We build small handling robots for food packers. We need a pneumatic gripper with two jaws that swing apart in step and centre the part between them. The robot reaches down between packed goods, so the open jaws must swing right aside and leave nothing ahead of the gripper's front face. Our customers bolt on their own fingers.

We will buy 3,000 a year at a middle price. The gripper works indoors at 5 to 60 °C and is wiped, not hosed. Lubricants must be food grade (H1). One jaw will sometimes meet a fixed object first while closing, at full pressure, and must survive it. Our fitters must be able to service the gripper with hand tools.

| Need | Target or limit |
|---|---|
| Swing of each jaw | 90° from parallel |
| Air | 6 bar working, 8 bar at most; M5 fittings |
| Grip torque per jaw, parallel, 6 bar | 1.8 N m |
| Part held by friction (coefficient 0.2), 35 mm ahead of the body | 0.3 kg, safety factor 4 |
| Full swing | 0.1 s |
| Static load on each jaw at the finger mounting | 75 N, towards the body or sideways |
| Body, width × depth × height | 55 × 32 × 80 mm at most |
| Height anywhere in the swing | 105 mm at most |
| Width with jaws open | 120 mm at most |
| Mass without fingers | 280 g at most |
| Life | 5 million cycles |
| Rear mounting and fingers | M4 screws, 3 mm dowels |
| Second mounting, on the front | M3 screws |
| Position sensing | two magnetic switches in T-slots, mouth 5.3 mm, chamber 6.5 × 3.5 mm |

**Design reasoning**

**1. Loads to design for**

- Holding 0.3 kg with a factor of 4 needs 0.3 × 9.81 × 4 / (2 × 0.2) = 29 N at each finger. The 1.8 N m torque asks for more, so it sets the drive.
- The hardest case is a jam: one jaw takes the whole piston force at 8 bar.
- The 75 N static load is mild beside that.

**2. Getting the jaws out of the way**

Sliding parallel jaws would leave the fingers in front of the body, so the jaws must hinge. If the hinges sat at the centre, a level 35 mm blade would stand only 11 mm outside the head, and the fingers would foul the head. I put the pivots 18.8 mm off centre and 14 mm above the head's underside. The level blade then stands 30 mm outside, with its upper edge 4 mm behind the front face.

Each blade is 13 × 5 mm. It takes two M4 screws 11.4 mm apart, with a 3 mm dowel midway, 24.6 mm from the pivot.

**3. A strong grip from a short stroke**

A rack and pinion has a constant arm. For 1.8 N m it needs the same 15.4 mm arm as my final grip position, so 91.6° of swing takes 15.4 × 1.60 = 24.6 mm of stroke. That is 9.3 mm more than I use, in both cylinder and head, and the body would be about 89 mm high against 80.

Instead, a crosshead on the piston rod carries a roller for each jaw, 7.5 mm inboard of its pivot. The roller runs in an open fork in the jaw, set 50° below level when the jaws are parallel. The arm is 7.4 mm at half swing and 15.4 mm at parallel, and the stroke is 15.3 mm. The jaws can go 1.6° past parallel. The price is a grip at half swing of only about half the torque.

The fork's centre line passes 1.5 mm above the pivot. This leaves the gripping prong 3.85 mm thick at the root relief; a fork through the pivot would leave 2.35 mm.

**4. Bore**

A 26 mm bore with an 8 mm rod gives 0.6 × π/4 × (26² − 8²) = 288 N closing at 6 bar. Each jaw gets 144 N × 15.4 mm = 2.2 N m in theory, and an estimated 1.8 N m after friction. A 25 mm bore gives 264 N and about 1.65 N m, which is too little. The 26 mm bore leaves 1.5 mm of wall in a 29 mm deep block, and 1.1 mm at the cover's 26.8 mm seat; 8 bar stresses the seat to 0.8 × 13.4 / 1.1 = 10 MPa.

**5. When one jaw jams**

At 8 bar the piston pulls with 385 N, so a jaw stopped at parallel sees 385 × 15.4 mm = 5.9 N m. The sloping fork pushes the crosshead sideways with 385 × tan 50° = 459 N.

- **Guides.** A PTFE-lined bush at the cylinder cover takes about (459 × 39.7 + 385 × 11.3) / 30.7 = 740 N, or 20 MPa. An acetal ring on the piston takes about 280 N. The crosshead never touches the head.
- **Rod.** Bending at the bush is 8.5 N m, about 175 MPa, which suits tempered 420 stainless.
- **Roller contact.** In normal gripping, 224 N on a 4.6 mm flank gives about 760 MPa. A jam raises it to about 1,240 MPa. Rollers and forks are therefore hardened and ground.
- **Prong.** Nominal bending is about 200 MPa, and an estimated 320 MPa at the relief.

**6. Closing the cylinder from inside the stack**

A bore open at both ends would need a second sealed cover where the mounting threads should be. I keep the bore blind and close it at the joint with a turned seal carrier, which holds the rod seal, bush and an O-ring. The head backs it through a 1 mm flange. The bush's 15 mm collar catches on the flange, so the carrier cannot slide deeper into its seat.

The carrier's seat runs past the upper air drilling. The piston seal therefore passes that edge without rubbing on it during assembly.

**7. Arriving in 0.1 s**

The piston must average 15.3 / 0.1 = 153 mm/s. I allow for 160 mm/s, which displaces 85 cm³/s. A 1.5 mm drilling passes about 280 cm³/s at chamber pressure, so it is large enough. A 2 mm TPU bumper stops each end of the stroke. Four vents in each let air reach the whole piston, and 0.55 mm of room remains before metal meets metal, first at the crosshead.

**8. Pivot pins that cannot walk out**

Each 4 mm pin slides through the front cheek and is pressed to a shoulder in the back one. The front body screws cross the pin holes 0.6 mm ahead of the pins and shut them in. A 2.5 mm hole behind each pin admits a punch. Soft caps close the holes.

**Making the pieces, at 3,000 a year**

- Block and head: 6063-T6 extrusion, sawn, milled and hard anodised. The block's section includes both switch grooves. The head's hard cheeks guide the jaws.
- Seal carrier and piston: 6061-T6, turned and anodised. Their seal grooves are cut in one chucking with the diameters that guide them.
- Jaws: sintered steel. The flat outline suits pressing; sides, bores and fork are ground after hardening.
- Rod: 420 stainless, turned and centreless ground, so the running surface has one diameter.
- Crosshead: 42CrMo4, milled, with reamed holes.
- Rollers: 100Cr6, turned, hardened and ground.
- Flange: PA6-GF30, moulded flat with clearance holes. Bumpers and caps: moulded TPU.
- Bought: bush, guide ring, magnet ring, nitrile seals, hardened pins, screws, and the check valve with its hand vent, which isn't in the model yet.

**Air and leads**

Both M5 ports are on one side, 29 mm apart. The switches slide in from the base, so they go in before mounting. The lead of the switch on the port side leaves with the tubes. Valve and flow controls are outside. A pilot-operated check valve, still to be chosen, is to be packed with each gripper, with a hand vent on its gripper side. It goes in the closing tube, at most 100 mm from the upper port, and takes its pilot air from the opening tube.

**Assembly**

1. Press the dowels into the block.
2. Press the rod into the crosshead and tighten its M4 screw to 2.5 N m. Fit the rollers and press in their pins. All screws get removable threadlocker.
3. Fit the seals and bumper to the carrier, lay on the flange and press in the bush.
4. Dress the piston with its rings, seals and bumper.
5. Slide carrier and piston onto the rod; tighten the piston screw to 2 N m.
6. Grease with H1 and lower this cartridge into the bore. Add the head.
7. Feed each jaw through its slot onto its roller and press in the pivot pin.
8. Tighten the four M3 body screws to 0.8 N m and press in the caps.
9. Test for leaks at 8 bar and for full stroke at 2 bar.

For service, shut off the supply and release the trapped closing air at the hand vent. Then remove the caps and body screws, punch out the pivot pins and lift off jaws and head. The cartridge then pulls out whole.

**Check against the brief**

- Swing: met, 90°, plus 1.6° past parallel. Front clear when open: met; the blades lie 4 mm behind the front face, and the jaw roots in their slots just behind it. Customers must be told that a finger reaching over 4 mm inward of its blade would stand ahead.
- Torque: to be tested; the 1.8 N m estimate has no margin. If it falls short, the bore must grow; the depth limit leaves 3 mm for that.
- Part of 0.3 kg: to be tested; 1.8 N m at 49.5 mm gives 36 N and a factor of 4.9.
- Full swing in 0.1 s: to be tested.
- 75 N: met. It makes 1.85 N m, or about 110 MPa at the fork's relief; sideways it bends the blade at 34 MPa. Hardened sintered steel bears about 400 MPa or more.
- Jam at 8 bar: to be tested, chiefly for marks on the fork. The jaw's sintered grade and hardness must first be fixed to suit 320 MPa in bending and 1,240 MPa in contact.
- Body: met, 48 × 29 × 70.5 mm against 55 × 32 × 80 mm.
- Height: met. It is 91 mm at parallel and peaks at 92.4 mm early in the swing; the limit is 105 mm.
- Open width: met, 107.6 mm of the 120 mm allowed.
- Mass: about 240 g estimated, to be weighed.
- Life, temperature range and switching: to be tested.
- Wiping: not shown. The jaws are bare steel and the body screws only blackened, so a rust-proof finish must be chosen to suit the buyer's cleaner.
- Screws, dowels, ports, T-slots and H1 grease: met.
- Service with hand tools: hex keys, a pick for the caps and a punch take it apart; pressing the pivot pins back in by hand is to be tested.
- Price: not costed.

Weak spots: there is no spring or lock, so when the air fails only the check valve in the closing tube keeps the grip. If the tube between valve and port comes off, or the trapped air leaks away, the part can fall on someone. How long the grip lasts must be tested before release, with the supply cut. That doesn't cure a lost tube: the valve must screw straight into the upper port, or the gripper needs a spring or lock. Until one is drawn, this hazard stays open. A jaw blocked near parallel while opening is loaded about a tenth harder than in the closing jam, because the piston pushes with 425 N; the jaw's grade and the jam test must cover this too. Radial play of 0.015 mm in the bush and 0.025 mm at the guide ring lets the crosshead shift and tilt. At a part 50 mm from the pivots this makes an estimated 6.2 × 0.015 + 2.3 × 0.025 = 0.15 mm each way, still to be tested.

design.py (build123d, millimetres) builds the pieces and their assembly, and ends with product, the parts list, where each made piece names the folder of its shop programs. Its other words: bodies: what moves as one, the first standing still; joins: how the copies of a body hold; joints: a tree, each at 0 in the pose drawn; flexible: thin and springy; stops: copies that meet at the end of a range; loops: pins that close a linkage; order: each copy with the way it comes from, and how far; show: about six seconds of the product at work; stands: false if it is held, hung or bolted down; mounted: what a wall, door or bench holds; along: threaded on before the wire is fixed; part_of: the larger machine; yearly: how many are made in a year; spec: the ratings, loads, sizes and flows of such a product; drives: what moves each axis; tools: tool points with their payload.

FILE: design.py
"""Pneumatic radial gripper, size 26: one double-acting piston swings two jaws through 90 degrees."""
import math

from build123d import *


# Standard holes and fasteners
PITCH = {3: 0.5, 4: 0.7, 5: 0.8}  # ISO metric coarse
CLEARANCE = {3: 3.4, 4: 4.5}
CAP_HEAD = {3: (5.5, 2.5), 4: (7, 3)}  # ISO 4762: head diameter, key
FLAT_HEAD = {4: (8.96, 2.5)}  # ISO 10642: head diameter, key
PIN_LEAD = {3: 0.5, 4: 0.63}  # ISO 8734: length of the 15 degree lead
PIN_PRESS = 0.02  # a pin's hole is reamed this much under the pin
DRILL_POINT = 140
LEAD_IN = 0.3
SEAL_LEAD = 20  # degrees, of every cone that leads a seal in

# Cylinder block
BLOCK_W, BLOCK_D, BLOCK_H = 48, 29, 41
BLOCK_BEVEL = 0.8  # on the upright corners
PROFILE_R = 0.5  # corner radius of the extruded section
BORE = 26
FLOOR = 5  # under the blind bore
WELL_D, WELL_DEPTH = 16.5, 1.6  # room in the floor for the piston's foot
GLAND_D, GLAND_DEPTH = 26.8, 6.8  # seat of the seal carrier; it runs past the upper airway, so the piston seal clears that edge
GLAND_MOUTH = 27.5  # wider than the free carrier seal
GROOVE_Y, GROOVE_W = 4, 5.3  # mouth of the T-slot for a magnetic cylinder switch
GROOVE_THROAT = 4.5  # its inner end
GROOVE_ROOM_W, GROOVE_ROOM_DEPTH = 6.5, 3.5  # its chamber, and the twin on the left side
PORT, PORT_Y, PORT_Z, PORT_PITCH = 5, 5.2, 6.2, 29  # M5 air ports: the lower opens, the upper closes
PORT_THREAD, PORT_DRILL, AIRWAY = 6, 7.5, 1.5  # depths, and the drilling to the bore
BASE_SCREW, BASE_THREAD, BASE_DRILL = 4, 8, 10  # two M4 in the base
BASE_DOWEL_DEPTH = 6  # two 3 H8 holes in the base

# The stack's fastening
PIVOT_X = 18.8
SCREW_X, SCREW_Y = PIVOT_X, 10.7  # the screws cross the pivot holes and shut the pins in
BODY_SCREW, BODY_SCREW_L, BODY_THREAD, BODY_DRILL = 3, 25, 7.5, 9
DOWEL, DOWEL_L, DOWEL_X, DOWEL_SET = 3, 10, 14, 5.5  # two dowels across the joint
DOWEL_SLIP, DOWEL_SLIP_DEPTH = 3.03, 5  # their holes in the head
REAM_STOCK, REAM_RUNOUT = 0.2, 1  # drill under a reamer, and how much deeper it goes
REAM_SHORT = 0.5  # a reamer stops so far short of a flat floor

# Flange: its rim is the red layer
FLANGE_W, FLANGE_D, FLANGE_T, FLANGE_BEVEL = 47.8, 28.8, 1, 0.9
FLANGE_SCREW, FLANGE_DOWEL, FLANGE_BORE = 3.6, 3.2, 13.4  # clear of the screws, the dowels and the carrier's hub

# Seal carrier: the cylinder's cover, piloted in the block and backed by the head; heights from its underside
CARRIER_D, CARRIER_H = 26.76, 4.5  # the two anodic coats take up most of the pilot's play
CARRIER_ROOT, CARRIER_GROOVE, CARRIER_LAND = 25.2, 1.4, 0.9
HUB_D, HUB_H = 13, 1.1  # through the flange, which the bush's collar keeps on it
NOSE_H, NOSE_BORE, ROD_PASS = 4.2, 9.5, 8.3
ROD_GLAND_D, ROD_GLAND_H, ROD_GLAND_WEB = 12, 3.2, 1
BUSH_SEAT_D, BUSH_SEAT_H, BUSH_SINK = 9.98, 4.7, 0.8

# Rod bush, steel strip lined with bronze and PTFE, to ISO 3547
BUSH_BORE, BUSH_D, BUSH_L, BUSH_COLLAR, BUSH_LEAD, BUSH_JOINT = 8, 10, 5.5, 15, 0.6, 0.2

# Bumpers, one at each end of the stroke, stretched over a bead onto a neck
BUMPER_D, BUMPER_BORE, BUMPER_T = 21, 14.3, 2
VENTS, VENT_W, VENT_DEPTH = 4, 2, 0.6  # they let the air reach the whole piston at its stop
NECK_D, BEAD_D, BEAD_H = 14.5, 15.5, 1

# Head, with heights from its underside
HEAD_W, HEAD_D, HEAD_H, SHOULDER_R = 47.6, 28.6, 28.5, 7
HEAD_BEVEL, BEVEL_FADE = 1.1, 0.9  # the corner bevel, and by how much it narrows over the shoulder
PIVOT_H = 14
PIVOT_PIN, PIVOT_PIN_L = 4, 16  # under the caps
PIVOT_SLIP, PIVOT_STOP = 4.02, 7.4  # a pin slides through the front cheek and is pressed to a shoulder in the back one
PIVOT_DRILL, PUNCH_HOLE, CAP_SEAT = 3.85, 2.5, 2.1  # the shoulder, the way for a punch, and the depth of a back cap's seat
SLOT_W, SLOT_END, SLOT_FLOOR = 5.1, 8.2, 9.2
COUNTERBORE_D = 6.2
SCREW_SEAT = 18
TOP_SCREW, TOP_X, TOP_Y, TOP_SINK = 3, 11.4, 11.2, 3.7  # four M3 as the second mounting face
TOP_THREAD, TOP_DRILL = 6, 7.5
POCKET_W, POCKET_D, POCKET_H, POCKET_R = 31, 15.6, 26, 4.2  # room for the crosshead
BAY_W, BAY_D, BAY_H, BAY_R = 43.6, 10, 9.5, 2.7  # room for the forks when the jaws close
CAP_D, CAP_SUNK = PIVOT_PIN + 0.06, 0.2  # soft plugs in the pivot holes
CAP_L, CAP_RING_D, CAP_RING_Z, CAP_RING_W = 1.8, 4.3, 1, 0.8  # the ring that grips the hole

# Jaw, drawn upright about its pivot; +x is outward
JAW_T, JAW_L = 5, 35
JAW_BEVEL, JAW_LAND = 0.2, 0.15  # each edge is a bevel that ends in a flat, which keeps the punch's rim strong
BLADE_W, BLADE_X, BLADE_ROOT = 13, -4, 14.5
TIP_R = 0.6
NOTCH_Z, NOTCH_R = 15.8, 1.5  # 45 degree notch that clears the head's roof
SECTOR_R, SECTOR_START = 14.2, 147  # the root's rim, and the angle at which it begins
HUB_R = 5
PIVOT_BORE = PIVOT_PIN + 0.03  # running fit
FINGER_Z, FINGER_PITCH, FINGER_SCREW, FINGER_DOWEL = 24.6, 11.4, 4.3, 3  # two M4 screws (ISO 273 fine) and a 3 H8 dowel
FORK_ANGLE, FORK_OFFSET = 50, 1.5  # the fork passes above the pivot, which thickens the prong that grips
FORK_W, FORK_R, PRONG_R, SECTOR_END = 5.04, 12.8, 0.8, 175  # the rim falls back to the fork, clear of the crosshead
FORK_START, FORK_RELIEF = 6.4, 5.3  # round relief at the fork's root, for the grinding wheel

# Crosshead, pins and rollers
ARM = 7.5  # from a pivot to the line of its drive pin
DRIVE_PIN, DRIVE_PIN_L, DRIVE_PIN_H = 3, 12, 5.3
ROLLER_D, ROLLER_BORE, ROLLER_L, ROLLER_EDGE = 5, 3.04, 5.7, 0.2
CROSS_W, CROSS_D, CROSS_H, CROSS_R = 28.6, 12.2, 8.5, 1
CROSS_WEB, CROSS_GAP, CROSS_GAP_R = 10.6, 6, 1.6
CROSS_SOCKET_D, CROSS_SOCKET_DRILL, CROSS_SOCKET_H = 7.95, 7.8, 5.8  # the rod is pressed in at its full diameter, down to the floor
CROSS_SCREW, CROSS_SCREW_L = 4, 8

# Piston and rod, with heights from the piston's foot
PISTON_D, PISTON_LAND = 25.6, 1  # only the guide ring and the seal touch the bore
GUIDE_ROOT, GUIDE_GROOVE = 22.85, 2.5
GUIDE_T, GUIDE_H, GUIDE_SLIT = 1.55, 2.4, 1.5
SEAL_ROOT, SEAL_GROOVE = 20, 2.5
MAGNET_D, MAGNET_BORE, MAGNET_H, MAGNET_SLIT = 25.5, 19.5, 3, 1
MAGNET_ROOT, MAGNET_GROOVE = 19.4, 3.2
RECESS_D, RECESS_H = 16.5, 2.8  # room in the crown for the carrier's nose
PISTON_SCREW, PISTON_SCREW_L, PISTON_SINK_D, PISTON_SINK_H = 4, 8, 7.5, 4.8
SOCKET_D, SOCKET_H = 8, 5
JOINT_ROOT, JOINT_GROOVE, JOINT_LAND = 9.6, 1.4, 1.2
ROD_D, ROD_TIP_D = 7.97, 7  # the tip is narrower than the free lip of the rod seal
ROD_END_D, ROD_END_H = 7.5, 0.8  # lead-in at the crosshead's end
ROD_THREAD, ROD_DRILL = 7.5, 9.5

# Seals as sold, before they are stretched and squeezed
CARRIER_RING, JOINT_RING = (25, 1), (8, 1)  # O-rings at rest: bore and cord
PISTON_SEAL_H, ROD_SEAL_H = 2.25, 2.8  # pneumatic profile seals
LIP_STAND, HEEL_GAP = 0.25, 0.1  # how far their lips stand out, and a heel stands back

JAW_POSE, JAW_OPEN = 28, 90
WORK_BAR, MOST_BAR = 6, 8

# Sizes that follow
HEAD_Z = BLOCK_H + FLANGE_T
PIVOT_Z = HEAD_Z + PIVOT_H
DRIVE_X = PIVOT_X - ARM
GLAND_Z = BLOCK_H - GLAND_DEPTH
CARRIER_Z = BLOCK_H - CARRIER_H
CARRIER_TOP = CARRIER_H + HUB_H
ROD_GLAND_TOP = CARRIER_TOP - BUSH_SEAT_H - ROD_GLAND_WEB
RIM_Z = BEAD_H + BUMPER_T
GUIDE_Z = RIM_Z + PISTON_LAND
SEAL_Z = GUIDE_Z + GUIDE_GROOVE + PISTON_LAND
MAGNET_Z = SEAL_Z + SEAL_GROOVE + PISTON_LAND
PISTON_H = MAGNET_Z + MAGNET_GROOVE + PISTON_LAND
SOCKET_TOP = PISTON_H - RECESS_H
JOINT_Z = SOCKET_TOP - JOINT_LAND - JOINT_GROOVE
STROKE = CARRIER_Z - BUMPER_T - PISTON_H + BEAD_H - FLOOR
PIN_TOP, PIN_Z = (PIVOT_Z + ARM * math.tan(a) + FORK_OFFSET / math.cos(a) for a in (math.radians(j - FORK_ANGLE) for j in (JAW_OPEN, JAW_POSE)))
PIN_LOW = PIN_TOP - STROKE - PIVOT_Z
LIFT = STROKE - (PIN_TOP - PIN_Z)
JAW_SHUT = FORK_ANGLE + math.degrees(math.atan2(PIN_LOW, ARM) - math.asin(FORK_OFFSET / math.hypot(PIN_LOW, ARM)))
GRIP_ARM = (ARM - FORK_OFFSET * math.sin(math.radians(FORK_ANGLE))) / math.cos(math.radians(FORK_ANGLE)) ** 2
PISTON_Z = FLOOR - BEAD_H + LIFT
ROD_Z = PISTON_Z + SOCKET_TOP - SOCKET_H
CROSS_Z = PIN_Z - DRIVE_PIN_H
ROD_L = CROSS_Z + CROSS_SOCKET_H - ROD_Z
BORE_LEAD_H, GLAND_LEAD_H, ROD_LEAD_H = (step / 2 / math.tan(math.radians(SEAL_LEAD)) for step in (GLAND_D - BORE, GLAND_MOUTH - GLAND_D, ROD_D - ROD_TIP_D))
DOWEL_PRESS, PIVOT_PRESS, DRIVE_PRESS = (d - PIN_PRESS for d in (DOWEL, PIVOT_PIN, DRIVE_PIN))

SCREWS = [(sx * SCREW_X, sy * SCREW_Y) for sx, sy in ((1, -1), (1, 1), (-1, 1), (-1, -1))]
DOWELS = [(DOWEL_X, -SCREW_Y), (-DOWEL_X, SCREW_Y)]
BASE_SCREWS, BASE_DOWELS = SCREWS[0::2], SCREWS[1::2]
TOP_HOLES = [(sx * TOP_X, sy * TOP_Y) for sx, sy in ((1, -1), (1, 1), (-1, 1), (-1, -1))]
RIM_GROOVES = [(GUIDE_ROOT, GUIDE_Z, GUIDE_GROOVE), (SEAL_ROOT, SEAL_Z, SEAL_GROOVE), (MAGNET_ROOT, MAGNET_Z, MAGNET_GROOVE)]
PORTS = [PORT_Z, PORT_Z + PORT_PITCH]
UP = (Align.CENTER, Align.CENTER, Align.MIN)


def point_length(d):
    """Height of a drill's cone."""
    return d / 2 / math.tan(math.radians(DRILL_POINT / 2))


def turned(profile):
    """The solid that a closed list of (radius, z) sweeps about Z."""
    with BuildPart() as part:
        with BuildSketch(Plane.XZ):
            with BuildLine():
                Polyline(*profile, close=True)
            make_face()
        revolve(axis=Axis.Z)
    return part.part


def blind_hole(d, depth, drill, drill_depth, mouth=None):
    """A tapped or reamed hole down from z = 0: lead-in, full size, then the drilled end with its cone."""
    lead = (mouth - d) / 2 if mouth else LEAD_IN
    return turned([(0, 0), (d / 2 + lead, 0), (d / 2, -lead), (d / 2, -depth), (drill / 2, -depth),
                   (drill / 2, -drill_depth), (0, -drill_depth - point_length(drill))])


def tapped(d, thread, drill_depth, mouth=None):
    return blind_hole(d, thread, d - PITCH[d], drill_depth, mouth)


def reamed(d, depth):
    return blind_hole(d, depth, round(d - REAM_STOCK, 1), depth + REAM_RUNOUT)


def pivot_hole():
    """Along Z from the head's front to its back: slip fit, press seat, shoulder, way for a punch, cap's seat."""
    face, slip, press, cap, c = HEAD_D / 2, PIVOT_SLIP / 2, PIVOT_PRESS / 2, PIVOT_PIN / 2, CAP_SUNK
    return turned([(0, -face), (slip + c, -face), (slip, c - face), (slip, 0), (press, 0), (press, PIVOT_STOP - REAM_SHORT),
                   (PIVOT_DRILL / 2, PIVOT_STOP - REAM_SHORT), (PIVOT_DRILL / 2, PIVOT_STOP), (PUNCH_HOLE / 2, PIVOT_STOP),
                   (PUNCH_HOLE / 2, face - CAP_SEAT), (cap, face - CAP_SEAT), (cap, face - c), (cap + c, face), (0, face)])


def groove(root, z, width, rim):
    """The ring that a grooving tool takes out, between two diameters."""
    return turned([(root / 2, z), (rim / 2, z), (rim / 2, z + width), (root / 2, z + width)])


def underside(places):
    """Locations on z = 0 for holes that go up into a piece."""
    return [Location((x, y, 0), (180, 0, 0)) for x, y in places]


def bevelled(w, d, bevel):
    """Plan of one layer of the body."""
    with BuildSketch() as plan:
        Rectangle(w, d)
        chamfer(plan.vertices(), bevel)
    return plan.sketch


def block_section():
    """The extruded section, with a switch groove in each narrow side."""
    with BuildSketch() as slot:
        with Locations((BLOCK_W / 2, -GROOVE_Y)):
            Rectangle(2 * GROOVE_THROAT, GROOVE_W)
        with Locations((BLOCK_W / 2 - GROOVE_THROAT - GROOVE_ROOM_DEPTH / 2, -GROOVE_Y)):
            Rectangle(GROOVE_ROOM_DEPTH, GROOVE_ROOM_W)
    with BuildSketch() as section:
        add(bevelled(BLOCK_W, BLOCK_D, BLOCK_BEVEL))
        with PolarLocations(0, 2):
            add(slot.sketch, mode=Mode.SUBTRACT)
        lips = [v for v in section.vertices() if abs(abs(v.X) - BLOCK_W / 2 + GROOVE_THROAT) < 0.01]
        fillet(lips, PROFILE_R / 2)
        fillet([v for v in section.vertices() if abs(abs(v.X) - BLOCK_W / 2 + GROOVE_THROAT) > PROFILE_R], PROFILE_R)
    return section.sketch


def make_block():
    with BuildPart() as block:
        extrude(block_section(), BLOCK_H)
        add(turned([(0, FLOOR - WELL_DEPTH), (WELL_D / 2, FLOOR - WELL_DEPTH), (WELL_D / 2, FLOOR - LEAD_IN), (WELL_D / 2 + LEAD_IN, FLOOR),
                    (BORE / 2, FLOOR), (BORE / 2, GLAND_Z - BORE_LEAD_H), (GLAND_D / 2, GLAND_Z), (GLAND_D / 2, BLOCK_H - GLAND_LEAD_H),
                    (GLAND_MOUTH / 2, BLOCK_H), (0, BLOCK_H)]), mode=Mode.SUBTRACT)
        # joint face
        with Locations(*[(x, y, BLOCK_H) for x, y in SCREWS]):
            add(tapped(BODY_SCREW, BODY_THREAD, BODY_DRILL), mode=Mode.SUBTRACT)
        with Locations(*[(x, y, BLOCK_H) for x, y in DOWELS]):
            add(reamed(DOWEL_PRESS, DOWEL_SET), mode=Mode.SUBTRACT)
        # mounting face
        with Locations(*underside(BASE_SCREWS)):
            add(tapped(BASE_SCREW, BASE_THREAD, BASE_DRILL), mode=Mode.SUBTRACT)
        with Locations(*underside(BASE_DOWELS)):
            add(reamed(DOWEL, BASE_DOWEL_DEPTH), mode=Mode.SUBTRACT)
        # air ports
        with Locations(*[Location((BLOCK_W / 2, PORT_Y, z), (0, 90, 0)) for z in PORTS]):
            add(tapped(PORT, PORT_THREAD, PORT_DRILL, PORT + LEAD_IN), mode=Mode.SUBTRACT)
            Cylinder(AIRWAY / 2, BLOCK_W / 2, align=(Align.CENTER, Align.CENTER, Align.MAX), mode=Mode.SUBTRACT)
    return block.part


def head_front(fade=0):
    """The head seen from the front; with fade, the line that its bevel follows."""
    with BuildSketch() as front:
        Rectangle(HEAD_W, HEAD_H + fade, align=(Align.CENTER, Align.MIN))
        fillet(front.vertices().group_by(Axis.Y)[-1], SHOULDER_R + fade)
    return front.sketch


def make_head():
    with BuildPart() as head:
        extrude(Plane.XZ * head_front(BEVEL_FADE), HEAD_D / 2, both=True)
        rims = [e for face in head.faces().filter_by(Axis.Y) for e in face.edges() if e.center().Z > 0.01]
        chamfer(rims, HEAD_BEVEL)
        extrude(Plane.XZ * head_front(), HEAD_D, both=True, mode=Mode.INTERSECT)
        # room for the mechanism, open below
        with BuildSketch():
            RectangleRounded(POCKET_W, POCKET_D, POCKET_R)
        extrude(amount=POCKET_H, mode=Mode.SUBTRACT)
        with BuildSketch():
            RectangleRounded(BAY_W, BAY_D, BAY_R)
        extrude(amount=BAY_H, mode=Mode.SUBTRACT)
        with BuildSketch():
            RectangleRounded(POCKET_W + 2 * LEAD_IN, POCKET_D + 2 * LEAD_IN, POCKET_R + LEAD_IN)
        extrude(amount=LEAD_IN, taper=45, mode=Mode.SUBTRACT)
        # jaw slots
        with Locations((0, 0, SLOT_FLOOR)):
            with PolarLocations(SLOT_END, 2):
                Box(HEAD_W / 2, SLOT_W, HEAD_H, align=(Align.MIN, Align.CENTER, Align.MIN), mode=Mode.SUBTRACT)
        # pivot holes
        with Locations(*[Location((x, 0, PIVOT_H), (-90, 0, 0)) for x in (PIVOT_X, -PIVOT_X)]):
            add(pivot_hole(), mode=Mode.SUBTRACT)
        # body screws and dowels
        with Locations(*[(x, y, HEAD_H) for x, y in SCREWS]):
            CounterBoreHole(CLEARANCE[BODY_SCREW] / 2, COUNTERBORE_D / 2, HEAD_H - SCREW_SEAT)
        with Locations(*underside(DOWELS)):
            add(reamed(DOWEL_SLIP, DOWEL_SLIP_DEPTH), mode=Mode.SUBTRACT)
        # mounting face
        with Locations(*[(x, y, HEAD_H) for x, y in TOP_HOLES]):
            add(tapped(TOP_SCREW, TOP_THREAD, TOP_DRILL, TOP_SINK), mode=Mode.SUBTRACT)
    return head.part


def make_flange():
    with BuildPart() as flange:
        with BuildSketch():
            add(bevelled(FLANGE_W, FLANGE_D, FLANGE_BEVEL))
            Circle(FLANGE_BORE / 2, mode=Mode.SUBTRACT)
            with Locations(*SCREWS):
                Circle(FLANGE_SCREW / 2, mode=Mode.SUBTRACT)
            with Locations(*DOWELS):
                Circle(FLANGE_DOWEL / 2, mode=Mode.SUBTRACT)
        extrude(amount=FLANGE_T)
    return flange.part


def make_carrier():
    r, bead, hub, seat, c = CARRIER_D / 2, BEAD_D / 2, HUB_D / 2, BUSH_SEAT_D / 2, LEAD_IN
    with BuildPart() as carrier:
        # nose, disc and hub, round the rod's passage and the bush's seat
        add(turned([(NOSE_BORE / 2, -NOSE_H), (bead - c, -NOSE_H), (bead, c - NOSE_H), (bead, 0), (r - c, 0), (r, c),
                    (r, CARRIER_H - c), (r - c, CARRIER_H), (hub, CARRIER_H), (hub, CARRIER_TOP - c), (hub - c, CARRIER_TOP),
                    (seat + BUSH_SINK, CARRIER_TOP), (seat, CARRIER_TOP - BUSH_SINK), (seat, CARRIER_TOP - BUSH_SEAT_H),
                    (ROD_PASS / 2, CARRIER_TOP - BUSH_SEAT_H), (ROD_PASS / 2, ROD_GLAND_TOP), (NOSE_BORE / 2, ROD_GLAND_TOP)]))
        # grooves for the outer seal, the rod seal and the bumper
        add(groove(CARRIER_ROOT, CARRIER_LAND, CARRIER_GROOVE, GLAND_D), mode=Mode.SUBTRACT)
        add(groove(ROD_GLAND_D, ROD_GLAND_TOP - ROD_GLAND_H, ROD_GLAND_H, ROD_D), mode=Mode.SUBTRACT)
        add(groove(NECK_D, -BUMPER_T, BUMPER_T, BUMPER_D), mode=Mode.SUBTRACT)
    return carrier.part


def make_bumper():
    """Its vented face, which strikes, is the upper one."""
    with BuildPart() as bumper:
        with BuildSketch():
            Circle(BUMPER_D / 2)
            Circle(BUMPER_BORE / 2, mode=Mode.SUBTRACT)
        extrude(amount=BUMPER_T)
        with Locations((0, 0, BUMPER_T - VENT_DEPTH)):
            with PolarLocations((BUMPER_D + BUMPER_BORE) / 4, VENTS, start_angle=45):
                Box(BUMPER_D / 3, VENT_W, VENT_DEPTH, align=UP, mode=Mode.SUBTRACT)
    return bumper.part


def polar(r, degrees):
    return Vector(r, 0).rotate(Axis.Z, degrees)


def jaw_outline(stock=0):
    """Blade, notch, sector with its fork, and hub; stock stays on the fork's flanks for grinding."""
    inner, outer = BLADE_X - BLADE_W / 2, BLADE_X + BLADE_W / 2
    fork = 180 + FORK_ANGLE
    fork_start = SECTOR_END + math.degrees(math.acos(FORK_R / SECTOR_R))
    fork_end = fork + math.degrees(math.asin(HUB_R / FORK_R))
    hub_end = math.degrees(math.atan2(BLADE_ROOT, outer) - math.acos(HUB_R / math.hypot(outer, BLADE_ROOT)))
    normal, lip, down = polar(1, SECTOR_START), Vector(inner, NOTCH_Z), polar(1, -45)
    notch = lip + down * ((SECTOR_R - normal.dot(lip)) / normal.dot(down))
    with BuildSketch() as outline:
        with BuildLine():
            Polyline(polar(HUB_R, hub_end), (outer, BLADE_ROOT), (outer, JAW_L), (inner, JAW_L), lip, notch, polar(SECTOR_R, SECTOR_START))
            CenterArc((0, 0), SECTOR_R, SECTOR_START, SECTOR_END - SECTOR_START)
            Line(polar(SECTOR_R, SECTOR_END), polar(FORK_R, fork_start))
            CenterArc((0, 0), FORK_R, fork_start, fork_end - fork_start)
            Line(polar(FORK_R, fork_end), polar(HUB_R, fork + 90))
            CenterArc((0, 0), HUB_R, fork + 90, hub_end + 270 - fork)
        make_face()
        with Locations(polar(FORK_START, fork) + polar(FORK_OFFSET, fork - 90)):
            Rectangle(SECTOR_R, FORK_W - 2 * stock, rotation=fork, align=(Align.MIN, Align.CENTER), mode=Mode.SUBTRACT)
            Circle(FORK_RELIEF / 2, mode=Mode.SUBTRACT)
        fillet([v for v in outline.vertices() if v.Y < -HUB_R and Vector(v).length > FORK_R - 0.01], PRONG_R)
        fillet(outline.vertices().sort_by_distance(polar(SECTOR_R, SECTOR_END))[0], HUB_R)
        fillet(outline.vertices().sort_by_distance(notch)[0], NOTCH_R)
        fillet([*outline.vertices().group_by(Axis.Y)[-1], outline.vertices().sort_by_distance(lip)[0]], TIP_R)
    return outline.sketch


def jaw_holes():
    """x, z and diameter of the pivot bore, the finger's dowel hole and its two screw holes."""
    return [(0, 0, PIVOT_BORE), (BLADE_X, FINGER_Z, FINGER_DOWEL),
            *[(BLADE_X, FINGER_Z + side * FINGER_PITCH / 2, FINGER_SCREW) for side in (-1, 1)]]


def jaw_side(stock=0):
    """The outline with its holes; stock stays in the two bores that are ground."""
    with BuildSketch() as side:
        add(jaw_outline(stock))
        for x, z, d in jaw_holes():
            with Locations((x, z)):
                Circle(d / 2 - stock * (d != FINGER_SCREW), mode=Mode.SUBTRACT)
    return side.sketch


def make_jaw(stock=0):
    """With stock: the jaw as sintered, before its sides, fork, pivot bore and dowel hole are ground."""
    with BuildPart() as jaw:
        with BuildSketch(Plane.XZ):
            add(jaw_side())
            offset(amount=-JAW_LAND)
        extrude(amount=JAW_T / 2 + stock, both=True)
        chamfer([e for face in jaw.faces().filter_by(Axis.Y) for e in face.edges()], JAW_BEVEL + stock)
        with BuildSketch(Plane.XZ):
            add(jaw_side(stock))
        extrude(amount=JAW_T / 2 - JAW_BEVEL, both=True)
    return jaw.part


def make_crosshead():
    socket, reach = CROSS_SOCKET_D / 2, CROSS_SOCKET_H - REAM_SHORT
    with BuildPart() as crosshead:
        with BuildSketch():
            RectangleRounded(CROSS_W, CROSS_D, CROSS_R)
        extrude(amount=CROSS_H)
        chamfer([e for face in crosshead.faces().filter_by(Axis.Z) for e in face.edges()], LEAD_IN)
        # a gap at each end for a jaw's fork
        with BuildSketch():
            with PolarLocations((CROSS_WEB + CROSS_W) / 2, 2):
                RectangleRounded(CROSS_W, CROSS_GAP, CROSS_GAP_R)
        extrude(amount=CROSS_H, mode=Mode.SUBTRACT)
        # the rod's socket and screw, then the drive pins' holes
        add(turned([(0, 0), (socket + LEAD_IN, 0), (socket, LEAD_IN), (socket, reach), (CROSS_SOCKET_DRILL / 2, reach),
                    (CROSS_SOCKET_DRILL / 2, CROSS_SOCKET_H), (0, CROSS_SOCKET_H)]), mode=Mode.SUBTRACT)
        with Locations((0, 0, CROSS_H)):
            CounterSinkHole(CLEARANCE[CROSS_SCREW] / 2, FLAT_HEAD[CROSS_SCREW][0] / 2, counter_sink_angle=90)
        with Locations(*[Location((x, -CROSS_D / 2, DRIVE_PIN_H), (90, 0, 0)) for x in (DRIVE_X, -DRIVE_X)]):
            add(reamed(DRIVE_PRESS, DRIVE_PIN_L), mode=Mode.SUBTRACT)
    return crosshead.part


def make_roller():
    with BuildPart() as roller:
        Cylinder(ROLLER_D / 2, ROLLER_L, align=UP)
        Hole(ROLLER_BORE / 2)
        chamfer(roller.edges().filter_by(GeomType.CIRCLE), ROLLER_EDGE)
    return roller.part


def make_piston():
    r, bead, socket, c = PISTON_D / 2, BEAD_D / 2, SOCKET_D / 2, LEAD_IN
    with BuildPart() as piston:
        # foot and rim, the crown's recess and the rod's socket
        add(turned([(0, 0), (bead - c, 0), (bead, c), (bead, RIM_Z), (r - c, RIM_Z), (r, RIM_Z + c), (r, PISTON_H - c), (r - c, PISTON_H),
                    (RECESS_D / 2 + c, PISTON_H), (RECESS_D / 2, PISTON_H - c), (RECESS_D / 2, SOCKET_TOP), (socket + c, SOCKET_TOP),
                    (socket, SOCKET_TOP - c), (socket, SOCKET_TOP - SOCKET_H), (0, SOCKET_TOP - SOCKET_H)]))
        # grooves for the bumper, the guide ring, the seal and the magnet, and inside for the joint's seal
        for root, z, width in ((NECK_D, BEAD_H, BUMPER_T), *RIM_GROOVES):
            add(groove(root, z, width, BORE), mode=Mode.SUBTRACT)
        add(groove(JOINT_ROOT, JOINT_Z, JOINT_GROOVE, ROD_TIP_D), mode=Mode.SUBTRACT)
        with Locations(*underside([(0, 0)])):
            CounterBoreHole(CLEARANCE[PISTON_SCREW] / 2, PISTON_SINK_D / 2, PISTON_SINK_H)
    return piston.part


def make_rod():
    r, c = ROD_D / 2, LEAD_IN
    with BuildPart() as rod:
        add(turned([(0, 0), (ROD_TIP_D / 2, 0), (r, ROD_LEAD_H), (r, ROD_L - ROD_END_H), (ROD_END_D / 2, ROD_L), (0, ROD_L)]))
        with Locations((0, 0, ROD_L)):
            add(tapped(CROSS_SCREW, ROD_THREAD, ROD_DRILL, CROSS_SCREW + c), mode=Mode.SUBTRACT)
        with Locations(*underside([(0, 0)])):
            add(tapped(PISTON_SCREW, ROD_THREAD, ROD_DRILL, PISTON_SCREW + c), mode=Mode.SUBTRACT)
    return rod.part


def make_cap():
    r = CAP_D / 2
    with BuildPart() as cap:
        add(turned([(0, 0), (r - LEAD_IN, 0), (r, CAP_RING_Z - CAP_RING_W / 2), (CAP_RING_D / 2, CAP_RING_Z),
                    (r, CAP_RING_Z + CAP_RING_W / 2), (r, CAP_L), (0, CAP_L)]))
    return cap.part


def make_split_ring(d, bore, height, slit):
    with BuildPart() as ring:
        with BuildSketch():
            Circle(d / 2)
            Circle(bore / 2, mode=Mode.SUBTRACT)
            Rectangle(slit, d, align=(Align.CENTER, Align.MIN), mode=Mode.SUBTRACT)
        extrude(amount=height)
    return ring.part


def make_bush():
    """The collar's underside lies on z = 0."""
    r, wall = BUSH_D / 2, (BUSH_D - BUSH_BORE) / 2
    end = wall - BUSH_L
    with BuildPart() as bush:
        add(turned([(r - wall, end), (r - BUSH_LEAD / 3, end), (r, end + BUSH_LEAD), (r, 0), (BUSH_COLLAR / 2, 0), (BUSH_COLLAR / 2, wall), (r - wall, wall)]))
        fillet(bush.edges().filter_by(GeomType.CIRCLE).group_by(Axis.Z)[-1].sort_by(SortBy.RADIUS)[0], 0.9 * wall)
        with Locations((0, -BUSH_COLLAR / 2, 0)):
            Box(BUSH_JOINT, BUSH_COLLAR, 2 * BUSH_L, mode=Mode.SUBTRACT)
    return bush.part


def make_piston_seal():
    """Double-acting: it is stretched onto its groove, and a Z-shaped web springs the rounded crest against the bore."""
    root, crest, h = SEAL_ROOT / 2 - LIP_STAND / 2, BORE / 2 + LIP_STAND, PISTON_SEAL_H / 2
    at = [root + share * (crest - root) for share in (0.2, 0.35, 0.5, 0.65, 0.8)]
    with BuildPart() as seal:
        with BuildSketch(Plane.XZ):
            with BuildLine():
                Polyline((at[4], h), (at[2], h), (at[1], 0), (at[0], h), (root, h), (root, -h), (at[2], -h), (at[3], 0), (at[4], -h))
                ThreePointArc((at[4], -h), (crest, 0), (at[4], h))
            make_face()
        revolve(axis=Axis.Z)
    return seal.part


def make_rod_seal():
    """U-cup: its heel lies on z = 0, and its lips open downward, toward the air."""
    inner, outer, h = BUSH_BORE / 2, ROD_GLAND_D / 2, ROD_SEAL_H
    middle, lip = (inner + outer) / 2, (outer - inner) / 4
    with BuildPart() as seal:
        add(turned([(inner + HEEL_GAP, 0), (inner + HEEL_GAP, -h / 3), (inner - LIP_STAND, lip - h), (inner, -h), (middle - lip, -h), (middle, -h / 2),
                    (middle + lip, -h), (outer, -h), (outer + LIP_STAND, lip - h), (outer - HEEL_GAP, -h / 3), (outer - HEEL_GAP, 0)]))
    return seal.part


def make_o_ring(bore, cord):
    with BuildPart() as ring:
        Torus((bore + cord) / 2, cord / 2)
    return ring.part


def make_pin(d, length):
    lead = PIN_LEAD[d]
    with BuildPart() as pin:
        with Locations((0, 0, lead)):
            Cylinder(d / 2, length - lead, align=UP)
        fillet(pin.edges().sort_by(Axis.Z)[-1], 0.08 * d)
        Cone(d / 2 - lead * math.tan(math.radians(15)), d / 2, lead, align=UP)
    return pin.part


def make_screw(d, length):
    head, key = CAP_HEAD[d]
    with BuildPart() as screw:
        add(turned([(0, -length), (0.38 * d, -length), (d / 2, 0.12 * d - length), (d / 2, 0), (head / 2, 0),
                    (head / 2, 0.9 * d), (head / 2 - 0.09 * d, d), (0, d)]))
        with BuildSketch(Plane.XY.offset(d)):
            RegularPolygon(key / 2, 6, major_radius=False)
        extrude(amount=-0.55 * d, mode=Mode.SUBTRACT)
    return screw.part


def make_flat_screw(d, length):
    head, key = FLAT_HEAD[d]
    with BuildPart() as screw:
        add(turned([(0, -length), (0.4 * d, -length), (d / 2, 0.1 * d - length), (d / 2, (d - head) / 2), (head / 2, 0), (0, 0)]))
        with BuildSketch():
            RegularPolygon(key / 2, 6, major_radius=False)
        extrude(amount=-0.44 * d, mode=Mode.SUBTRACT)
    return screw.part


if __name__ == "__main__":
    jaw, roller, bumper, cap = make_jaw(), make_roller(), make_bumper(), make_cap()
    magnet = make_split_ring(MAGNET_D, MAGNET_BORE, MAGNET_H, MAGNET_SLIT)
    guide_ring = make_split_ring(GUIDE_ROOT + 2 * GUIDE_T, GUIDE_ROOT, GUIDE_H, GUIDE_SLIT)
    pivot_pin, drive_pin, dowel = make_pin(PIVOT_PIN, PIVOT_PIN_L), make_pin(DRIVE_PIN, DRIVE_PIN_L), make_pin(DOWEL, DOWEL_L)
    body_screw = make_screw(BODY_SCREW, BODY_SCREW_L)
    sides = [Rot(0, 0, 0), Rot(0, 0, 180)]
    cap_y = HEAD_D / 2 - CAP_SUNK - CAP_L
    assembly = Compound(children=[
        Location((0, 0, 0)) * make_block(),  # Cylinder block-1
        Location((0, 0, BLOCK_H)) * make_flange(),  # Flange-1
        Location((0, 0, CARRIER_Z)) * make_carrier(),  # Seal carrier-1
        Location((0, 0, HEAD_Z)) * make_head(),  # Head-1
        *[side * Pos(PIVOT_X, 0, PIVOT_Z) * Rot(0, JAW_POSE, 0) * jaw for side in sides],  # Jaw
        *[Location((x, PIVOT_STOP, PIVOT_Z), (90, 0, 0)) * pivot_pin for x in (PIVOT_X, -PIVOT_X)],  # Pivot pin
        *[Location((x, way * cap_y, PIVOT_Z), (-way * 90, 0, 0)) * cap for way in (-1, 1) for x in (PIVOT_X, -PIVOT_X)],  # Cap
        *[Location((x, y, BLOCK_H - DOWEL_SET)) * dowel for x, y in DOWELS],  # Dowel
        *[Location((x, y, HEAD_Z + SCREW_SEAT)) * body_screw for x, y in SCREWS],  # Body screw
        Location((0, 0, CARRIER_Z + CARRIER_TOP)) * make_bush(),  # Rod bush-1
        Location((0, 0, CARRIER_Z + CARRIER_LAND + CARRIER_GROOVE / 2)) * make_o_ring(*CARRIER_RING),  # Carrier seal-1
        Location((0, 0, CARRIER_Z + ROD_GLAND_TOP)) * make_rod_seal(),  # Rod seal-1
        *[Location((0, 0, z), (180, 0, 0)) * bumper for z in (CARRIER_Z, PISTON_Z + RIM_Z)],  # Bumper
        Location((0, 0, PISTON_Z)) * make_piston(),  # Piston-1
        Location((0, 0, PISTON_Z + GUIDE_Z + (GUIDE_GROOVE - GUIDE_H) / 2)) * guide_ring,  # Guide ring-1
        Location((0, 0, PISTON_Z + SEAL_Z + SEAL_GROOVE / 2)) * make_piston_seal(),  # Piston seal-1
        Location((0, 0, PISTON_Z + MAGNET_Z + (MAGNET_GROOVE - MAGNET_H) / 2)) * magnet,  # Magnet-1
        Location((0, 0, PISTON_Z + JOINT_Z + JOINT_GROOVE / 2)) * make_o_ring(*JOINT_RING),  # Joint seal-1
        Location((0, 0, PISTON_Z + PISTON_SINK_H), (180, 0, 0)) * make_screw(PISTON_SCREW, PISTON_SCREW_L),  # Piston screw-1
        Location((0, 0, ROD_Z)) * make_rod(),  # Rod-1
        Location((0, 0, CROSS_Z)) * make_crosshead(),  # Crosshead-1
        Location((0, 0, CROSS_Z + CROSS_H)) * make_flat_screw(CROSS_SCREW, CROSS_SCREW_L),  # Crosshead screw-1
        *[Location((x, ROLLER_L / 2, PIN_Z), (90, 0, 0)) * roller for x in (DRIVE_X, -DRIVE_X)],  # Roller
        *[Location((x, DRIVE_PIN_L / 2, PIN_Z), (90, 0, 0)) * drive_pin for x in (DRIVE_X, -DRIVE_X)],  # Drive pin
    ])


def fork_way(side):
    """Unit vector along a fork, from its mouth to its root, as the jaws stand."""
    rise = math.radians(FORK_ANGLE - JAW_POSE)
    return [side * math.cos(rise), 0, math.sin(rise)]


def finger_point(side):
    """Middle of a blade's dowel hole, as the jaws stand."""
    spot = Vector(BLADE_X, 0, FINGER_Z).rotate(Axis.Y, JAW_POSE)
    return [side * (PIVOT_X + spot.X), 0, PIVOT_Z + spot.Z]


def closing_force(bar):
    """Newtons on the rod side of the piston, as cylinders are rated; the seals take about a tenth of it."""
    return round(bar / 10 * math.pi / 4 * (BORE ** 2 - SOCKET_D ** 2))


def bought_rubber(name):
    return {"bought": name, "material": "rubber NBR", "finish": "black rubber"}


def bought_ring(size):
    return bought_rubber("ORING {}x{}".format(*size))


def bought_pin(d, length):
    return {"bought": f"hardened dowel pin {d} m6 x {length}, steel, ISO 8734", "material": "hardened steel, 60 HRC", "finish": "ground steel"}


def put(copies, way, travel):
    return {"put": copies, "from": way, "travel": travel}


ABOVE, BELOW, FRONT, BACK = [0, 0, 1], [0, 0, -1], [0, -1, 0], [0, 1, 0]
HANDS = [("right", 1), ("left", -1)]
JAW_RANGE = [JAW_SHUT - JAW_POSE, JAW_OPEN - JAW_POSE]

# Supply: air at 2 to 8 bar from an outside 5/2 valve, through the two M5 ports. The gripper has no
# electrics of its own; optional 24 V switches in the side grooves sense the piston's magnet.
# Guides: the rod bush and the piston's guide ring take the side thrust when one jaw meets the work first.
# Lubrication: NSF H1 grease on the bore, seals, rod, rollers, forks, pivots and the jaws' sides.
product = {
    "name": "Pneumatic radial gripper, two jaws, size 26",
    "yearly": 3000,
    "part_of": "handling robot",
    "stands": False,
    "mounted": ["Cylinder block-1"],
    "pieces": {
        "Cylinder block": {"folder": "block", "material": "aluminium 6063-T6", "finish": "#3b3a39 anodised aluminium"},
        "Head": {"folder": "head", "material": "aluminium 6063-T6", "finish": "#49494b anodised aluminium"},
        "Flange": {"folder": "flange", "material": "PA6-GF30", "finish": "#d2202f plastic"},
        "Seal carrier": {"folder": "carrier", "material": "aluminium 6061-T6", "finish": "anodised aluminium"},
        "Bumper": {"folder": "bumper", "material": "TPU", "finish": "#d2202f plastic"},
        "Jaw": {"folder": "jaw", "material": "sintered steel", "finish": "#75757a steel"},
        "Cap": {"folder": "cap", "material": "TPU", "finish": "#d2202f plastic"},
        "Piston": {"folder": "piston", "material": "aluminium 6061-T6", "finish": "anodised aluminium"},
        "Rod": {"folder": "rod", "material": "stainless steel 420", "finish": "stainless steel"},
        "Crosshead": {"folder": "crosshead", "material": "alloy steel 42CrMo4", "finish": "blackened steel"},
        "Roller": {"folder": "roller", "material": "bearing steel 100Cr6", "finish": "ground steel"},
        "Rod bush": {"bought": f"flanged composite bush {BUSH_BORE} x {BUSH_D} x {BUSH_L}, flange {BUSH_COLLAR}",
                     "material": "mild steel strip with sintered bronze and PTFE lining", "finish": "tin-plated steel", "grams": 1.9},
        "Guide ring": {"bought": f"split piston guide ring for bore {BORE}, {GUIDE_GROOVE} x {GUIDE_T}, acetal",
                       "material": "acetal (POM)", "finish": "white plastic", "grams": 0.4, "flexible": True},
        "Magnet": {"bought": f"split piston magnet ring {MAGNET_D} x {MAGNET_BORE} x {MAGNET_H}, rubber-bonded ferrite",
                   "material": "rubber-bonded ferrite", "finish": "#4a3b33 plastic", "grams": 2.3},
        "Pivot pin": bought_pin(PIVOT_PIN, PIVOT_PIN_L),
        "Drive pin": bought_pin(DRIVE_PIN, DRIVE_PIN_L),
        "Dowel": bought_pin(DOWEL, DOWEL_L),
        "Body screw": {"bought": f"ISO4762 M{BODY_SCREW}x{BODY_SCREW_L}", "finish": "blackened steel"},
        "Piston screw": {"bought": f"ISO4762 M{PISTON_SCREW}x{PISTON_SCREW_L}"},
        "Crosshead screw": {"bought": f"ISO10642 M{CROSS_SCREW}x{CROSS_SCREW_L}"},
        "Piston seal": bought_rubber(f"pneumatic piston seal {BORE} x {SEAL_ROOT} x {PISTON_SEAL_H}, double-acting Z profile, NBR"),
        "Carrier seal": bought_ring(CARRIER_RING),
        "Rod seal": bought_rubber(f"pneumatic rod seal {BUSH_BORE} x {ROD_GLAND_D} x {ROD_SEAL_H}, U-cup lip seal, NBR"),
        "Joint seal": bought_ring(JOINT_RING),
    },
    "bodies": {
        "body": ["Cylinder block-1"],
        "piston": ["Piston-1", "Guide ring-1", "Piston seal-1", "Magnet-1", "Bumper-2", "Piston screw-1", "Rod-1", "Joint seal-1",
                   "Crosshead-1", "Crosshead screw-1", "Drive pin-1", "Drive pin-2"],
        "right jaw": ["Jaw-1"],
        "left jaw": ["Jaw-2"],
        "right roller": ["Roller-1"],
        "left roller": ["Roller-2"],
    },
    "joins": [
        ["Rod-1", "Crosshead-1", "press"],
        ["Rod bush-1", "Seal carrier-1", "press"],
        *[[f"Pivot pin-{n}", "Head-1", "press"] for n in (1, 2)],
        *[[f"Drive pin-{n}", "Crosshead-1", "press"] for n in (1, 2)],
        *[[f"Dowel-{n}", "Cylinder block-1", "press"] for n in (1, 2)],
        *[[f"Cap-{n}", "Head-1", "press"] for n in (1, 2, 3, 4)],
    ],
    "joints": [
        {"name": "stroke", "type": "slide", "on": "body", "moves": "piston", "at": [0, 0, PISTON_Z], "axis": [0, 0, 1], "range": [-LIFT, STROKE - LIFT]},
        {"name": "right swing", "type": "hinge", "on": "body", "moves": "right jaw", "at": [PIVOT_X, 0, PIVOT_Z], "axis": [0, 1, 0], "range": JAW_RANGE},
        {"name": "left swing", "type": "hinge", "on": "body", "moves": "left jaw", "at": [-PIVOT_X, 0, PIVOT_Z], "axis": [0, -1, 0], "range": JAW_RANGE},
        *[{"name": f"{hand} roll", "type": "hinge", "on": "piston", "moves": f"{hand} roller", "at": [side * DRIVE_X, 0, PIN_Z], "axis": BACK}
          for hand, side in HANDS],
    ],
    "stops": [
        {"joint": "stroke", "at": -LIFT, "between": ["Bumper-2", "Cylinder block-1"]},
        {"joint": "stroke", "at": STROKE - LIFT, "between": ["Piston-1", "Bumper-1"]},
    ],
    "loops": [{"type": "slot", "between": [f"{hand} jaw", f"{hand} roller"], "at": [side * DRIVE_X, 0, PIN_Z], "axis": [0, 1, 0], "along": fork_way(side)}
              for hand, side in HANDS],
    "drives": [{"joint": "stroke", "by": ["Cylinder block-1", "Piston-1"], "rated": closing_force(WORK_BAR), "peak": closing_force(MOST_BAR), "speed": 160, "brake": False}],
    "tools": [{"on": "Jaw-1", "at": finger_point(1), "payload_kg": 0.15}, {"on": "Jaw-2", "at": finger_point(-1), "payload_kg": 0.15}],
    "order": [
        put(["Cylinder block-1"], ABOVE, 50),
        put(["Dowel-1", "Dowel-2"], ABOVE, 12),
        {"group": "yoke", "steps": [
            {"put": ["Crosshead-1"]},
            put(["Rod-1"], BELOW, 10),
            put(["Crosshead screw-1"], ABOVE, 12),
            put(["Roller-1", "Roller-2"], ABOVE, 10),
            put(["Drive pin-1", "Drive pin-2"], FRONT, 15)]},
        {"group": "cover", "steps": [
            {"put": ["Seal carrier-1"]},
            put(["Rod seal-1"], BELOW, 8),
            put(["Carrier seal-1", "Bumper-1"], BELOW, 10),
            put(["Flange-1"], ABOVE, 8),
            put(["Rod bush-1"], ABOVE, 8)]},
        {"group": "plunger", "steps": [
            {"put": ["Piston-1"]},
            put(["Joint seal-1"], ABOVE, 8),
            put(["Piston seal-1"], BELOW, 12),
            # magnet and guide ring are opened at their slits and sprung over the rim
            put(["Magnet-1"], ABOVE, 8),
            put(["Guide ring-1", "Bumper-2"], BELOW, 10)]},
        {"group": "cartridge", "steps": [
            {"put": ["@yoke"]},
            put(["@cover"], BELOW, 30),
            put(["@plunger"], BELOW, 12),
            put(["Piston screw-1"], BELOW, 20)]},
        put(["@cartridge"], ABOVE, 45),
        put(["Head-1"], ABOVE, 35),
        put(["Jaw-1"], fork_way(1), 30),
        put(["Jaw-2"], fork_way(-1), 30),
        put(["Pivot pin-1", "Pivot pin-2"], FRONT, 28),
        put([f"Body screw-{n}" for n in (1, 2, 3, 4)], ABOVE, 40),
        put(["Cap-1", "Cap-2"], FRONT, 6),
        put(["Cap-3", "Cap-4"], BACK, 6),
    ],
    "show": [
        {"move": {"stroke": STROKE - LIFT}, "seconds": 1},
        {"move": {"stroke": -LIFT}, "seconds": 1.5},
        {"move": {"stroke": STROKE - LIFT}, "seconds": 1.2},
        {"move": {"stroke": -LIFT}, "seconds": 1.2},
        {"move": {"stroke": 0}, "seconds": 1},
    ],
    "spec": {
        "grams": 240,
        "mates": [["Cylinder block-1", f"M{PORT}"], ["Cylinder block-1", f"M{BASE_SCREW}"], ["Head-1", f"M{TOP_SCREW}"]],
        # the rating is for gripping with the jaws parallel, where each gives 1.8 N m; at half swing each gives 0.9
        "work": [{"drive": "stroke", "by": "fluid", "out": "right swing", "travel": JAW_OPEN, "newtons": 1100, "rated": closing_force(WORK_BAR)}],
        "loads": [{"in": "Cylinder block-1", "bar": MOST_BAR},
                  *[{"on": f"Jaw-{n}", "newtons": 75, "way": [0, 0, -1], "at": finger_point(side)} for n, side in ((1, 1), (2, -1))],
                  {"on": "Jaw-1", "newtons": 75, "way": BACK, "at": finger_point(1)},
                  # the whole piston force on one jaw, which meets a fixed part first
                  {"joint": "right swing", "newton_metres": round(closing_force(MOST_BAR) * GRIP_ARM / 1000, 1)}],
        "flows": [
            {"of": "air", "bar": MOST_BAR, "in": [BLOCK_W / 2 - 1, PORT_Y, PORTS[0]], "out": [BORE / 2 - 1, 0, PORTS[0]], "bore": AIRWAY},
            {"of": "air", "bar": MOST_BAR, "in": [BLOCK_W / 2 - 1, PORT_Y, PORTS[1]], "out": [BORE / 2 - 1, 0, PORTS[1]], "bore": AIRWAY},
        ],
    },
}
